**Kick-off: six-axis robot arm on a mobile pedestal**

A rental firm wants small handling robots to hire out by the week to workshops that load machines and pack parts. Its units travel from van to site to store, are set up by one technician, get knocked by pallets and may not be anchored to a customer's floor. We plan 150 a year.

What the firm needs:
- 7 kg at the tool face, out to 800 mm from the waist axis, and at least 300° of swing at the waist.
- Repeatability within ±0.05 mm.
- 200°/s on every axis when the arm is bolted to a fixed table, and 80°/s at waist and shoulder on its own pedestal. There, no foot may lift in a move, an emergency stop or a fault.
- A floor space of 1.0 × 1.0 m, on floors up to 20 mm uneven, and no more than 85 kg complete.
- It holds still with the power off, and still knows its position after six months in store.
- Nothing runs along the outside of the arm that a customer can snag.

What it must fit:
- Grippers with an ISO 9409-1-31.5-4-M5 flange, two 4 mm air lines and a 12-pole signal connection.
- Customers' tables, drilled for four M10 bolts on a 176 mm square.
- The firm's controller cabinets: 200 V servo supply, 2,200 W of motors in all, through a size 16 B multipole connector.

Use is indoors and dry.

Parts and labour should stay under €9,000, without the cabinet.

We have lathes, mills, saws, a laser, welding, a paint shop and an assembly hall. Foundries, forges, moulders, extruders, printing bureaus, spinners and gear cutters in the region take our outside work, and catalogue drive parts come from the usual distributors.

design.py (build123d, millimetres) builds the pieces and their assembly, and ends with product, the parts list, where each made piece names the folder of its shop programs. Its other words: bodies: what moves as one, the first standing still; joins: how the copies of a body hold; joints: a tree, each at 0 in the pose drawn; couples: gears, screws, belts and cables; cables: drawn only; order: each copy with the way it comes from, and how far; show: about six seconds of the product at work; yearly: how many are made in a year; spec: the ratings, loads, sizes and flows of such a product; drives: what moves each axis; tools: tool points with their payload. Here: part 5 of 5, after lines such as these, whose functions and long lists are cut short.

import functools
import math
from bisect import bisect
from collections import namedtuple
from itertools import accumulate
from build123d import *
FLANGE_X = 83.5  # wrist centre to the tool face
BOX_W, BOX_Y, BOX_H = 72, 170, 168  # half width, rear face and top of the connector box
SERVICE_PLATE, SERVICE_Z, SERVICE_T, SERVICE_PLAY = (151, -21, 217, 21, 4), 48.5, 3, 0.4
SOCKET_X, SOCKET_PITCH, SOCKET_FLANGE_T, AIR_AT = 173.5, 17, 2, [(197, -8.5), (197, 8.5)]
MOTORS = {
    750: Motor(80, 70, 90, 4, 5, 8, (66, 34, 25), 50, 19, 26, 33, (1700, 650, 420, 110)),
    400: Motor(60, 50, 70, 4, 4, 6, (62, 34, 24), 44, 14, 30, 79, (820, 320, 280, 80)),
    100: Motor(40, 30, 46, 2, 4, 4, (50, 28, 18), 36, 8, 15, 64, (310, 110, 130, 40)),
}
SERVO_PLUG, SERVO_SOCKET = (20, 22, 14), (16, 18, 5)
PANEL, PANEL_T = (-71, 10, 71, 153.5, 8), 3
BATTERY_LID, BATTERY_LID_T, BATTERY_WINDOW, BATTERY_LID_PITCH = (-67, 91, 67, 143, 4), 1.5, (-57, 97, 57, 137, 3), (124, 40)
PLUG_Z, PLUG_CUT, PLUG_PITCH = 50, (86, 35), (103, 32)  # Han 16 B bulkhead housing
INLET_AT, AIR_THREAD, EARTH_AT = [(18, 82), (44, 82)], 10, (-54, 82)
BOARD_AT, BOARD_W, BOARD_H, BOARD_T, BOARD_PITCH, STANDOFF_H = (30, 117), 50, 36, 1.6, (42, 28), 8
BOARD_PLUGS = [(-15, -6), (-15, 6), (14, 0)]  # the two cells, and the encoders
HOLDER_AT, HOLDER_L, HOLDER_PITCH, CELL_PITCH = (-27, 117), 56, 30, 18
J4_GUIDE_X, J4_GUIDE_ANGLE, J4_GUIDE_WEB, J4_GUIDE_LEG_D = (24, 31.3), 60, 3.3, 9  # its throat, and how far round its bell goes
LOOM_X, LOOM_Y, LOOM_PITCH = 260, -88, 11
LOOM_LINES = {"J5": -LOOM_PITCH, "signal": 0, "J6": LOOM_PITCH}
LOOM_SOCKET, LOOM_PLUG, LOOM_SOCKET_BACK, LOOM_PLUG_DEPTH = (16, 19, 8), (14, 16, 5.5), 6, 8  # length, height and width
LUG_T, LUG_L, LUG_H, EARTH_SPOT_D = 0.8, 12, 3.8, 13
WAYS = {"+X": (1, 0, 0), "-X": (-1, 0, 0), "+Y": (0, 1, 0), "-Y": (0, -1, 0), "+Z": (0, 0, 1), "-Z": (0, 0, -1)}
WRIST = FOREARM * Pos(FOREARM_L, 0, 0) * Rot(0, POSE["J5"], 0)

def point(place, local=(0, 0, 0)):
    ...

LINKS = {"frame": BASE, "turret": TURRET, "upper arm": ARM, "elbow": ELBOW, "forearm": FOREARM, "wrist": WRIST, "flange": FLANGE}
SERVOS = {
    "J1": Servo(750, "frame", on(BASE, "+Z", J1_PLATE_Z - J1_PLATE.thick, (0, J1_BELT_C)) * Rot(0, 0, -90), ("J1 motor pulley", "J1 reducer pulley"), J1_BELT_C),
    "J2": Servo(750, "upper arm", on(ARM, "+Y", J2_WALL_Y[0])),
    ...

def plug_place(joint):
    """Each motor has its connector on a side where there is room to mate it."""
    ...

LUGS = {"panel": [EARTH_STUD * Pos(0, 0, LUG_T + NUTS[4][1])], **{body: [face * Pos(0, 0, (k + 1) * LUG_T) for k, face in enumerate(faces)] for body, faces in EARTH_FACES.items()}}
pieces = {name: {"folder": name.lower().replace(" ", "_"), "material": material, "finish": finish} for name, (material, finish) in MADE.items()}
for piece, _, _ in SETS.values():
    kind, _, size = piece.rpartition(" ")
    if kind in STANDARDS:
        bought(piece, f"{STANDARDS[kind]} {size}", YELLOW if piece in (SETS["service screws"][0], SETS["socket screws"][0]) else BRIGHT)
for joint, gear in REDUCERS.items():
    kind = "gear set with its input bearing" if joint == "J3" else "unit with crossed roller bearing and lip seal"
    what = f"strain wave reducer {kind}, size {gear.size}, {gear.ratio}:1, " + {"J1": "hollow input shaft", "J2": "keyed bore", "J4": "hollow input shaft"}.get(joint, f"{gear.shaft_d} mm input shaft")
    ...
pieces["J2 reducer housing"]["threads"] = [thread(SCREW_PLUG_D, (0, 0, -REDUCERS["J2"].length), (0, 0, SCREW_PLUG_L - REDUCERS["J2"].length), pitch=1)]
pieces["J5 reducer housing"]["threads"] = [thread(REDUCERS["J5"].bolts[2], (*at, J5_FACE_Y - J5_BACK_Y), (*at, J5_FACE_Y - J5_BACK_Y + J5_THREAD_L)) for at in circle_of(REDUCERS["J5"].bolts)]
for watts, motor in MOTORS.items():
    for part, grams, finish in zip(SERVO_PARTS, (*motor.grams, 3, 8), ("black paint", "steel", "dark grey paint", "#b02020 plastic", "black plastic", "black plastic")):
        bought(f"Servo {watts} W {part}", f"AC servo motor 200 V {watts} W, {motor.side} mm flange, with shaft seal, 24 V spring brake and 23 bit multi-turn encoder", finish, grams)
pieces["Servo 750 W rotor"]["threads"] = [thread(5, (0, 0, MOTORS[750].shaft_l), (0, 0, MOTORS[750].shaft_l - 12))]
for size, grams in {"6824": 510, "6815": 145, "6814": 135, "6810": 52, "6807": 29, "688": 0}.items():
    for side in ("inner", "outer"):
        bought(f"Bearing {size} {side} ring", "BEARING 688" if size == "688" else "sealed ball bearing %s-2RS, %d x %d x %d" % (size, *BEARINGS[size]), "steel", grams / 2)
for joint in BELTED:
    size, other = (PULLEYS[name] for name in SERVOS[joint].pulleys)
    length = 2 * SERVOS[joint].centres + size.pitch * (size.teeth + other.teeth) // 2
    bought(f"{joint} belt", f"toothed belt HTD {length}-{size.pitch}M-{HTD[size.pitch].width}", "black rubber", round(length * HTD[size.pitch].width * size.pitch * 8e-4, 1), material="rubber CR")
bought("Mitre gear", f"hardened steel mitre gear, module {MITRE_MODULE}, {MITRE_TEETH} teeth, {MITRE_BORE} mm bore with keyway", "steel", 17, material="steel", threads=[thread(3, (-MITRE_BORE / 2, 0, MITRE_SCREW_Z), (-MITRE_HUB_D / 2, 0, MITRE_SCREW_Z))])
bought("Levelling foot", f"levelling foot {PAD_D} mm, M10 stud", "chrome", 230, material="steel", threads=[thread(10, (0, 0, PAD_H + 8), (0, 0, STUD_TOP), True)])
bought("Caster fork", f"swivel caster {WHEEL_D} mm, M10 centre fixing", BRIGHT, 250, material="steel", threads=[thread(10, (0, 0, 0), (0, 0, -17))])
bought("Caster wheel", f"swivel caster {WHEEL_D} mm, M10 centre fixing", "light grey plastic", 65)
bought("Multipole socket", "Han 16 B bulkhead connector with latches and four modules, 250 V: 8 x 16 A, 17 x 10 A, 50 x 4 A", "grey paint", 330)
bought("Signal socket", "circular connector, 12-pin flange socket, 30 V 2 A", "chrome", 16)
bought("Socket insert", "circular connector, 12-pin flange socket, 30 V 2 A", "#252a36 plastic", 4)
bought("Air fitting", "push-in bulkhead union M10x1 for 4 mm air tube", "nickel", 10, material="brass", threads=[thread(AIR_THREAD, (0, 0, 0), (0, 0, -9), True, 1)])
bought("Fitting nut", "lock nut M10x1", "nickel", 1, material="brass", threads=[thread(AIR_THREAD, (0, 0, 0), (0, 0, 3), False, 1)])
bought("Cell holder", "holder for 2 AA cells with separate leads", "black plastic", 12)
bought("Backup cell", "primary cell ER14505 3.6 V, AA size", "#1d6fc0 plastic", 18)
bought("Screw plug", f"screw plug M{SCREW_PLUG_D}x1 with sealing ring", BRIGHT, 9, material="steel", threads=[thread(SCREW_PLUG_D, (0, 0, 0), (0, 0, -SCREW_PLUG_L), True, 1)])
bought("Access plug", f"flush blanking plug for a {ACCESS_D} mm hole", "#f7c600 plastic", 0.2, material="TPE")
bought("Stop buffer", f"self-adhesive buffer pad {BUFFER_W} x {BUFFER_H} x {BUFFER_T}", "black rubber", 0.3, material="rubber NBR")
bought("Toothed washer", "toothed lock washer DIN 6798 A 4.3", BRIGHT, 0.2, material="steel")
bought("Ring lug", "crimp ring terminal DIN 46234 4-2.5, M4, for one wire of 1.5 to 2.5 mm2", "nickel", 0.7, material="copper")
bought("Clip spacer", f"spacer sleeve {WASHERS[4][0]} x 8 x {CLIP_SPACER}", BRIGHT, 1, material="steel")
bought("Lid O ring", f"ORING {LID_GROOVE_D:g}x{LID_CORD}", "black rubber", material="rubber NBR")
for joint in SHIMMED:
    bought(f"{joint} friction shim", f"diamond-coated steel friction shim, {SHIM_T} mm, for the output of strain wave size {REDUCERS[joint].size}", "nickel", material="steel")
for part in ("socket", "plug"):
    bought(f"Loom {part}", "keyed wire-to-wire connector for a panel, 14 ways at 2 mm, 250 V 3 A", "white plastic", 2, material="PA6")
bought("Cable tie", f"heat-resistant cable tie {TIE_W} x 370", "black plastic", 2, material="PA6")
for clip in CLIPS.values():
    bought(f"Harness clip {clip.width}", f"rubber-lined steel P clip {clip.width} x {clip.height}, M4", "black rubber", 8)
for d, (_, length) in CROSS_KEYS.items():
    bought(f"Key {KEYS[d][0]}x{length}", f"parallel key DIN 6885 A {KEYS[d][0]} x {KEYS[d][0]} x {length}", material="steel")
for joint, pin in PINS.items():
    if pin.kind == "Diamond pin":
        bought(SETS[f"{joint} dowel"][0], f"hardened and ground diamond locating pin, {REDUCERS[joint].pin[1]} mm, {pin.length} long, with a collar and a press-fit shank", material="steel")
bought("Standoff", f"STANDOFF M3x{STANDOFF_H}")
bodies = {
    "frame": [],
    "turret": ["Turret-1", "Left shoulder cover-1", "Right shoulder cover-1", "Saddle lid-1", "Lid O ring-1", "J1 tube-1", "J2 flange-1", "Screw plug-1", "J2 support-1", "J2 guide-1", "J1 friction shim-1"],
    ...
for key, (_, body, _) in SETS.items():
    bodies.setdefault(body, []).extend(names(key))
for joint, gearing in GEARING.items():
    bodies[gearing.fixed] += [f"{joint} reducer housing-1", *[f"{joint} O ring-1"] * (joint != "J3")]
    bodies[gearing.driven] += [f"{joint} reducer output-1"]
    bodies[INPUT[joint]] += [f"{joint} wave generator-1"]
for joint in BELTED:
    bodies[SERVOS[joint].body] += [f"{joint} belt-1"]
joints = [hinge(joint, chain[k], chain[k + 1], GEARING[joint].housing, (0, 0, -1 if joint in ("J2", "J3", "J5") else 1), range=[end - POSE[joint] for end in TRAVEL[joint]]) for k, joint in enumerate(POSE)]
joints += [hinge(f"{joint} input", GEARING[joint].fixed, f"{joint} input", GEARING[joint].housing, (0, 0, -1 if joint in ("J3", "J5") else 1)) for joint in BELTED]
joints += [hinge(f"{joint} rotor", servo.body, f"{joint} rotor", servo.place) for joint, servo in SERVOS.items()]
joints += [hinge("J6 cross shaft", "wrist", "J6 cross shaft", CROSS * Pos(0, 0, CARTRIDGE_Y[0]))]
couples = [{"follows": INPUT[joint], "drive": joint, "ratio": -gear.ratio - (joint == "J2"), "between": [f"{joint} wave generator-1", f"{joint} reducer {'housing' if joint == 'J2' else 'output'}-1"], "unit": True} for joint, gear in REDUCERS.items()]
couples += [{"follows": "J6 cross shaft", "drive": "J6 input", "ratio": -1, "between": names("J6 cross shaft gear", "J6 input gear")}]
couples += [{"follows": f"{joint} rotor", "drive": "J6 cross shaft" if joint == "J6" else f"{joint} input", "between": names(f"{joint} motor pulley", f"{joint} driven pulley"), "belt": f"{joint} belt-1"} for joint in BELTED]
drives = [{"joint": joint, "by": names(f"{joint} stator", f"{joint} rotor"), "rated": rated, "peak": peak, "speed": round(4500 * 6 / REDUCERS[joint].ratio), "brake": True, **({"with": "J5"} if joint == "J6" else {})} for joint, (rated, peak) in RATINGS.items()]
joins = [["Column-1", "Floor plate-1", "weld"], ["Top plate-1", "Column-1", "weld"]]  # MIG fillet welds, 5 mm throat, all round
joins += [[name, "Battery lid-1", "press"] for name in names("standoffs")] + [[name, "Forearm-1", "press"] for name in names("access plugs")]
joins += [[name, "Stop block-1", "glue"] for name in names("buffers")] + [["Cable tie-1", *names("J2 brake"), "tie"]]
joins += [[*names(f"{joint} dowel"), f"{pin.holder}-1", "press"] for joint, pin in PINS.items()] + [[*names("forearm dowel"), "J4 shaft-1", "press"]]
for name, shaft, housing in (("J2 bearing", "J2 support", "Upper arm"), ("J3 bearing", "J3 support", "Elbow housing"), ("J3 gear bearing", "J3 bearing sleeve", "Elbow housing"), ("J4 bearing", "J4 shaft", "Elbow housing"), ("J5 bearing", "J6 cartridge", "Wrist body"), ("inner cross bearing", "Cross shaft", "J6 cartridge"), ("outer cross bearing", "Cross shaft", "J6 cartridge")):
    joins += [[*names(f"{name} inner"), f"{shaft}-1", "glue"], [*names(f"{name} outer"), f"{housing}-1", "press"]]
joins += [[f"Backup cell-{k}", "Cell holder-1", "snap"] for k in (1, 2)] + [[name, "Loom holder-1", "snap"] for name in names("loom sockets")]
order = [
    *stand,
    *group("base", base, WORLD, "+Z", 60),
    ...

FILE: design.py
# ---------------------------------------------------------------- harness
# The drives, the stop buttons and the supplies are in the controller's cabinet. All rails come in at the multipole socket:
#   motor power, 3 x 200 V from six servo drives fed with 230 V, 2.5 kVA; 24 V, 3 A for the brakes; 5 V, 1.2 A for the encoders;
#   24 V, 2 A for the tool; 3.6 V, 0.3 mA from the two backup cells through the battery board, which keeps the encoders' turn count.
# One line runs to the keyed plug of each servo: U, V, W and earth, the brake's pair, and the encoder's three pairs in a screen of their own.
# Its cores are loose 600 V ETFE wires in a braided sleeve, so that they wind round each other when a joint turns and are not wrung.
# The lines of J5 and J6 and the signal line part at the loom holder; each connector has a key of its own.
#   line  drive              motor: rated, peak  cores     sleeve  brake: output, current  encoder
#   J1    axis 1, 15 A peak  750 W: 4.4, 13.4 A  0.75 mm2  9 mm    BK1, 0.42 A             ENC1, RS-485
#   J2    axis 2, 15 A peak  750 W: 4.4, 13.4 A  0.75 mm2  9 mm    BK2, 0.42 A             ENC2, RS-485
#   J3    axis 3, 10 A peak  400 W: 2.6, 8.1 A   0.5 mm2   8 mm    BK3, 0.32 A             ENC3, RS-485
#   J4    axis 4, 5 A peak   100 W: 1.1, 3.3 A   0.25 mm2  7 mm    BK4, 0.25 A             ENC4, RS-485
#   J5    axis 5, 5 A peak   100 W: 1.1, 3.3 A   0.25 mm2  7 mm    BK5, 0.25 A             ENC5, RS-485
#   J6    axis 6, 5 A peak   100 W: 1.1, 3.3 A   0.25 mm2  7 mm    BK6, 0.25 A             ENC6, RS-485
# The cabinet fuses each rail. A 1.5 mm2 earth wire runs from the socket to the panel, and another from link to link, as far as the forearm.
# Each end has a ring lug of its own, over a toothed washer on a face that is masked from the paint. The wrist carries no electrics.
# The signal line, twelve cores of 0.14 mm2, joins the cabinet's I/O to the socket on the forearm; two air tubes run beside it.
# The stop buttons on pendant and cabinet open two channels for a stop of category 1: the drives ramp down at their set accelerating torque, in 0.3 s on the stand,
# and after 0.5 s the safety relay takes the torque off all six and the 24 V off the brakes, which close on a standing arm.
# When the mains fail the drives run the same ramp on the arm's own energy, and a buffer keeps up the 24 V for 1 s.
SOCKET_BACK, UNDER_SERVICE = BOX_Y + PANEL_T - 10, SERVICE_Z + SERVICE_T - 9
LINES = {"J1": 9, "J2": 9, "J3": 8, "J4": 7, "J5": 7, "J6": 7, "signal": 5, "air 1": 4, "air 2": 4, "earth": 2.5, "battery": 2}
# How the lines lie in the trunk: so far across, and so far off its middle. It fills 33 % of the J1 tube and 48 % of the J4 tube.
ROUND_25 = {"J2": (0, 7.9), "J3": (-7.7, 3.3), "J4": (7.6, 4.4), "J5": (8.3, -2.9), "J6": (-7.2, -4.6), "signal": (1.2, -0.6), "air 1": (-1.7, -6), "air 2": (3.6, -7), "earth": (5.8, 9.4)}
FLAT_39 = {"J2": (0, 1.7), "J3": (-8.6, 1.3), "J4": (8.1, 2.4), "J5": (15, -0.5), "J6": (-15.8, -0.8), "signal": (4.9, -3.5), "air 1": (-4.6, -4.2), "air 2": (9.7, -3.1), "earth": (13.2, 4.2)}
ROUND_20 = {"J4": (1.5, 5.7), "J5": (5.9, -0.3), "J6": (-5.3, 2.5), "signal": (-0.3, -2), "air 1": (-5.5, -3.8), "air 2": (3.3, -6), "earth": (6.8, 5.2)}
FLAT_24 = {"J4": (0, 2.6), "J5": (7.3, 1.8), "J6": (-7.3, 1.8), "signal": (0, -3.6), "air 1": (-4.8, -3.9), "air 2": (4.8, -3.9), "earth": (12.3, 1.8)}
AT_HOLDER = {**{name: (-z, 0) for name, z in LOOM_LINES.items()}, "J4": (0, 15.5), "air 1": (-5, -14), "air 2": (5, -14)}
ROUND_16 = {"J5": (3.5, 2.4), "J6": (-3.5, 2.4), "signal": (0, -2.6), "air 1": (-4.5, -3), "air 2": (4.5, -3), "earth": (0, -6.5)}
# The loop across J2 is held only in the turret's well and on the motor, 250 to 280 mm apart along its lines, and is nowhere taut in J2's range.
# It swings to and fro over the J2 guide like a crank, at bends of three diameters or more.
# The trunk's corners, each in its link's frame, with the direction "across" there, the lines' places and the bend's radius
Corner = namedtuple("Corner", "body at across lanes radius", defaults=(0,))
X, Y, Z = (Vector(WAYS[way]) for way in ("+X", "+Y", "+Z"))
TRUNK = {
    "socket": Corner("frame", (34, SOCKET_BACK, PLUG_Z), -Z, FLAT_39),
    "behind the socket": Corner("frame", (34, 153, PLUG_Z), -Z, FLAT_39, 28),
    "behind J1": Corner("frame", (48.5, 126, PLUG_Z), -Z, FLAT_39, 30),
    "beside J1": Corner("frame", (48.5, 62, 21), -Z, ROUND_25, 35),
    "before the base's clip": Corner("frame", (38, 25, 21), -Z, ROUND_25, 35),
    "foot of the J1 loop": Corner("frame", (38, -42, 21), -Y - Z, ROUND_25, 35),
    "J1 loop": Corner("frame", (29, -32, 67), -Y, ROUND_25),
    "under the J1 tube": Corner("turret", (0, 0, 136), X, ROUND_25),
    "in the J1 tube": Corner("turret", (1, 2, 182), X, ROUND_25, 30),
    "well": Corner("turret", (1, 4, 220.5), X, FLAT_39, 28),
    "past the turret's clip": Corner("turret", (-7.5, -44, 220.5), X, FLAT_39, 45),
    "foot of the cheek": Corner("turret", (-10, -101, 218), X, FLAT_39, 32),
    "J2 loop": Corner("turret", (-4, -101.5, 256), X, FLAT_39),
    "on the J2 motor": Corner("upper arm", (47, -64, 0), -Z, FLAT_39),
    "hub": Corner("upper arm", (47, -12, 0), -Z, FLAT_39, 29),
    "neck": Corner("upper arm", (144, -22, 0), -Z, FLAT_24, 40),
    "window": Corner("upper arm", (200, -60.5, 0), -Z, FLAT_24, 30),
    "before the holder": Corner("upper arm", (239, LOOM_Y, 0), -Z, AT_HOLDER),
    "loom sockets": Corner("upper arm", (LOOM_X - LOOM_SOCKET_BACK, LOOM_Y, 0), -Z, AT_HOLDER),
    "loom plugs": Corner("upper arm", (LOOM_X - LOOM_SOCKET_BACK + LOOM_SOCKET[0] - LOOM_PLUG_DEPTH + LOOM_PLUG[0], LOOM_Y, 0), -Z, AT_HOLDER),
    "past the holder": Corner("upper arm", (282.5, LOOM_Y, 0), -Z, AT_HOLDER),
    "before the arm's clip": Corner("upper arm", (300, LOOM_Y, 0), -Z, ROUND_20),
    "past the arm's clip": Corner("upper arm", (317, LOOM_Y, 0), -Z, ROUND_20),
    "over the J3 support": Corner("upper arm", (343, -93, 0), -Z, FLAT_24, 30),
    "J3 loop": Corner("upper arm", (355, -87.6, 0), -Z, FLAT_24),
    "elbow's clip": Corner("elbow", (-4, -41, -12), X, ROUND_20),
    "past the elbow's clip": Corner("elbow", (-4, -34, -12), X, ROUND_20),
    "elbow": Corner("elbow", (-5, 0, -3), X - Y, ROUND_16, 27),
    "J4 guide": Corner("elbow", (26, 0, 0), -Y, ROUND_16),
    "J4 loop": Corner("elbow", (J4_GUIDE_X[1], 0, 0), -Y, ROUND_16),
    "before the forearm's clip": Corner("forearm", (145, -2, 0), -Y, ROUND_16),
    "forearm's clip": Corner("forearm", (165, -2, 0), -Y, ROUND_16),
}


def on_link(body, *places):
    """Corners of a path: link, point, and a radius where the line is to bend more gently than it could."""
    return [(body, (LINKS[body] * Pos(*place)).position, 0) for place in places]


def lane(name, start="socket", end="forearm's clip"):
    """The corners of one line along a stretch of the trunk."""
    keys, trunk, out = list(TRUNK), list(TRUNK.values()), []
    for k in range(keys.index(start), keys.index(end) + 1):
        body, at, across, lanes, radius = trunk[k]
        near = [Vector(c.at) for c in trunk[max(k - 1, 0):k + 2] if c.body == body]
        before, after = (near[1] - near[0]).normalized(), (near[-1] - near[-2]).normalized()
        heading, bend = (before + after).normalized(), after - before
        normal = heading.cross(across).normalized()
        shift = normal.cross(heading) * lanes[name][0] + normal * lanes[name][1]
        mitre = bend * (bend.dot(shift) / 4 / heading.dot(after) / (heading.dot(after) + 1))
        out.append((body, (LINKS[body] * Pos(Vector(at) + shift + mitre)).position, radius and radius - shift.dot(bend.normalized())))
    return out


def line(name, finish, path):
    """A line along a path of corners, each rounded to three diameters or more. From the last point on one link to the first on the next it hangs in a free loop."""
    d, through = LINES[name], []
    for k, (body, p, radius) in enumerate(path):
        near = [q for link, q, _ in path[max(k - 1, 0):k + 2] if link == body]
        before, after = (near[1] - near[0]).normalized(), (near[-1] - near[-2]).normalized()
        turn, radius = before.get_angle(after), max(radius, 3.2 * d)
        if turn < 1:
            through.append((body, p, before))
            continue
        axis, steps = Axis((0, 0, 0), before.cross(after)), math.ceil(turn / 25)
        start, inward = p - before * radius * math.tan(math.radians(turn / 2)), axis.direction.cross(before) * radius
        through += [(body, start + inward - inward.rotate(axis, turn * i / steps), before.rotate(axis, turn * i / steps)) for i in range(steps + 1)]
    return {"d": d, "finish": finish, "through": [[body, [round(v, 3) for v in p], [round(v, 4) for v in way]] for body, p, way in through]}


def to_plug(joint, way, lead):
    """A straight lead into that side of a servo's plug."""
    motor, (width, length, high) = MOTORS[SERVOS[joint].watts], SERVO_PLUG
    out = Vector(WAYS[way])
    side = Vector(motor.side / 2 + high / 2, 0, -motor.plug) + out * ({"X": high, "Y": width, "Z": length}[way[-1]] / 2)
    return [(SERVOS[joint].body, (plug_place(joint) * Pos(side + out * reach)).position, 0) for reach in (lead, 0)]


def to_lug(name, which=0, lead=9):
    """A straight lead into the barrel of a ring lug."""
    return [("frame" if name == "panel" else name, (LUGS[name][which] * Pos(LUG_L + length, 0, LUG_H / 2)).position, 0) for length in (lead, 0)]


def on_panel(*places):
    return on_link("frame", *((x, BOX_Y + PANEL_T - depth, z) for x, z, depth in places))


def on_board(plug, *depths):
    return on_panel(*((BOARD_AT[0] + plug[0], BOARD_AT[1] + plug[1], depth) for depth in depths))


POWER, EARTH, ON_PINS, ON_HOLDER = "orange plastic", "green plastic", STANDOFF_H + BOARD_T - BATTERY_LID_T, STANDOFF_H + 13.5 - BATTERY_LID_T
cables = [
    line("J1", POWER, on_panel((0, 45, 10)) + to_plug("J1", "-Z", 44)),
    line("J2", POWER, lane("J2", end="on the J2 motor") + to_plug("J2", "-Z", 20)),
    line("J3", POWER, lane("J3", end="hub") + on_link("upper arm", (96, -5, 17), (140, -20, 27), (182, -46, 36)) + to_plug("J3", "-Z", 28)),
    line("J4", POWER, lane("J4", end="elbow's clip") + to_plug("J4", "+Z", 24)),
    *(line(name, finish, lane(name, end="loom sockets")) for name, finish in (("J5", POWER), ("J6", POWER), ("signal", "grey plastic"))),
    line("J5", POWER, lane("J5", "loom plugs") + to_plug("J5", "+X", 7)),
    line("J6", POWER, lane("J6", "loom plugs") + on_link("forearm", (175, 1.7, -2.4), (206, 12, -33)) + to_plug("J6", "+Y", 23)),
    line("signal", "grey plastic", lane("signal", "loom plugs", "before the forearm's clip") + on_link("forearm", (SOCKET_X + 5, -1, 2.6), (SOCKET_X + 4, 0, UNDER_SERVICE))),
    *(line(name, "blue plastic", on_panel((*inlet, 9), (*inlet, 19), (19 + inlet[0] / 4, 71, 28)) + lane(name, "behind J1") + on_link("forearm", (176, outlet[1] / 1.5, 3), (*outlet, 24), (*outlet, UNDER_SERVICE))) for name, inlet, outlet in zip(("air 1", "air 2"), INLET_AT, AIR_AT[::-1])),
    # Each cell's twin lead to the battery board, and the board's lead to the encoders' cores, with a loop that lets the lid come off
    *(line("battery", "red plastic", on_panel(*((HOLDER_AT[0] + HOLDER_L / 2 - 1.5, BOARD_AT[1] + plug[1], depth) for depth in (ON_HOLDER, 30))) + on_board(plug, 30, ON_PINS)) for plug in BOARD_PLUGS[:2]),
    line("battery", "red plastic", on_board(BOARD_PLUGS[2], ON_PINS, 40) + on_panel((-44, 121, 40), (-44, 98, 40), (-4, 90, 34), (-4, 62, 26), (-4, 62, 10))),
    # Earth: from the socket to panel and base, and on from link to link
    line("earth", EARTH, on_panel((-22, 62, 10), (-22, 62, 24), (-22, 82, 24)) + to_lug("panel", 0, 12)),
    line("earth", EARTH, on_panel((-18, 55, 10)) + to_lug("frame", 0, 30)),
    line("earth", EARTH, to_lug("frame", 1)[::-1] + on_link("frame", (56, 132, 24), (60, 62, 19)) + lane("earth", "before the base's clip", "in the J1 tube") + on_link("turret", (9, 11, 211)) + to_lug("turret", 0)),
    line("earth", EARTH, to_lug("turret", 1)[::-1] + on_link("turret", (12, -8, 224.7)) + lane("earth", "past the turret's clip", "window") + on_link("upper arm", (236, -78, -24)) + to_lug("upper arm", 0)),
    line("earth", EARTH, to_lug("upper arm", 1, 3)[::-1] + lane("earth", "before the arm's clip", "elbow's clip") + on_link("elbow", (3, -22, -17), (14, -24, -6), (12, -26, 26), (24, -18, 40)) + to_lug("elbow", 0, 10)),
    line("earth", EARTH, to_lug("elbow", 1, 10)[::-1] + on_link("elbow", (2, 14, 34), (2, 0, 6.5)) + lane("earth", "J4 loop", "before the forearm's clip") + on_link("forearm", (170, -2, 6.5), (176, -48.6, -6)) + to_lug("forearm")[1:]),
]

product = {
    "name": "Six-axis industrial robot arm on a mobile pedestal",
    "yearly": 150,
    "pieces": pieces,
    "bodies": bodies,
    "joins": joins,
    "joints": joints,
    "couples": couples,
    "drives": drives,
    "tools": [{"on": "Tool flange-1", "at": point(WRIST, (FLANGE_X, 0, 0)), "payload_kg": 7}],
    "cables": cables,
    "order": order,
    "show": [
        {"move": {"J2": 14, "J3": -14, "J4": 6, "J5": -2}, "seconds": 0.8},
        {"move": {"J2": -42, "J3": 5, "J5": 25}, "seconds": 1},
        {"move": {"J1": 110, "J4": 96, "J5": -125, "J6": 180}, "seconds": 1.6},
        {"move": {"J2": 8, "J3": -12, "J4": 6, "J5": 2, "J6": -180}, "seconds": 1.3},
        {"move": {"J1": 0, "J2": 0, "J3": 0, "J4": 0, "J5": 0, "J6": 0}, "seconds": 1.5},
    ],
    "spec": {"grams": 83000, "volts": 200, "watts": sum(servo.watts for servo in SERVOS.values()), "mates": [["Tool flange-1", "PCD 31.5"]]},
}
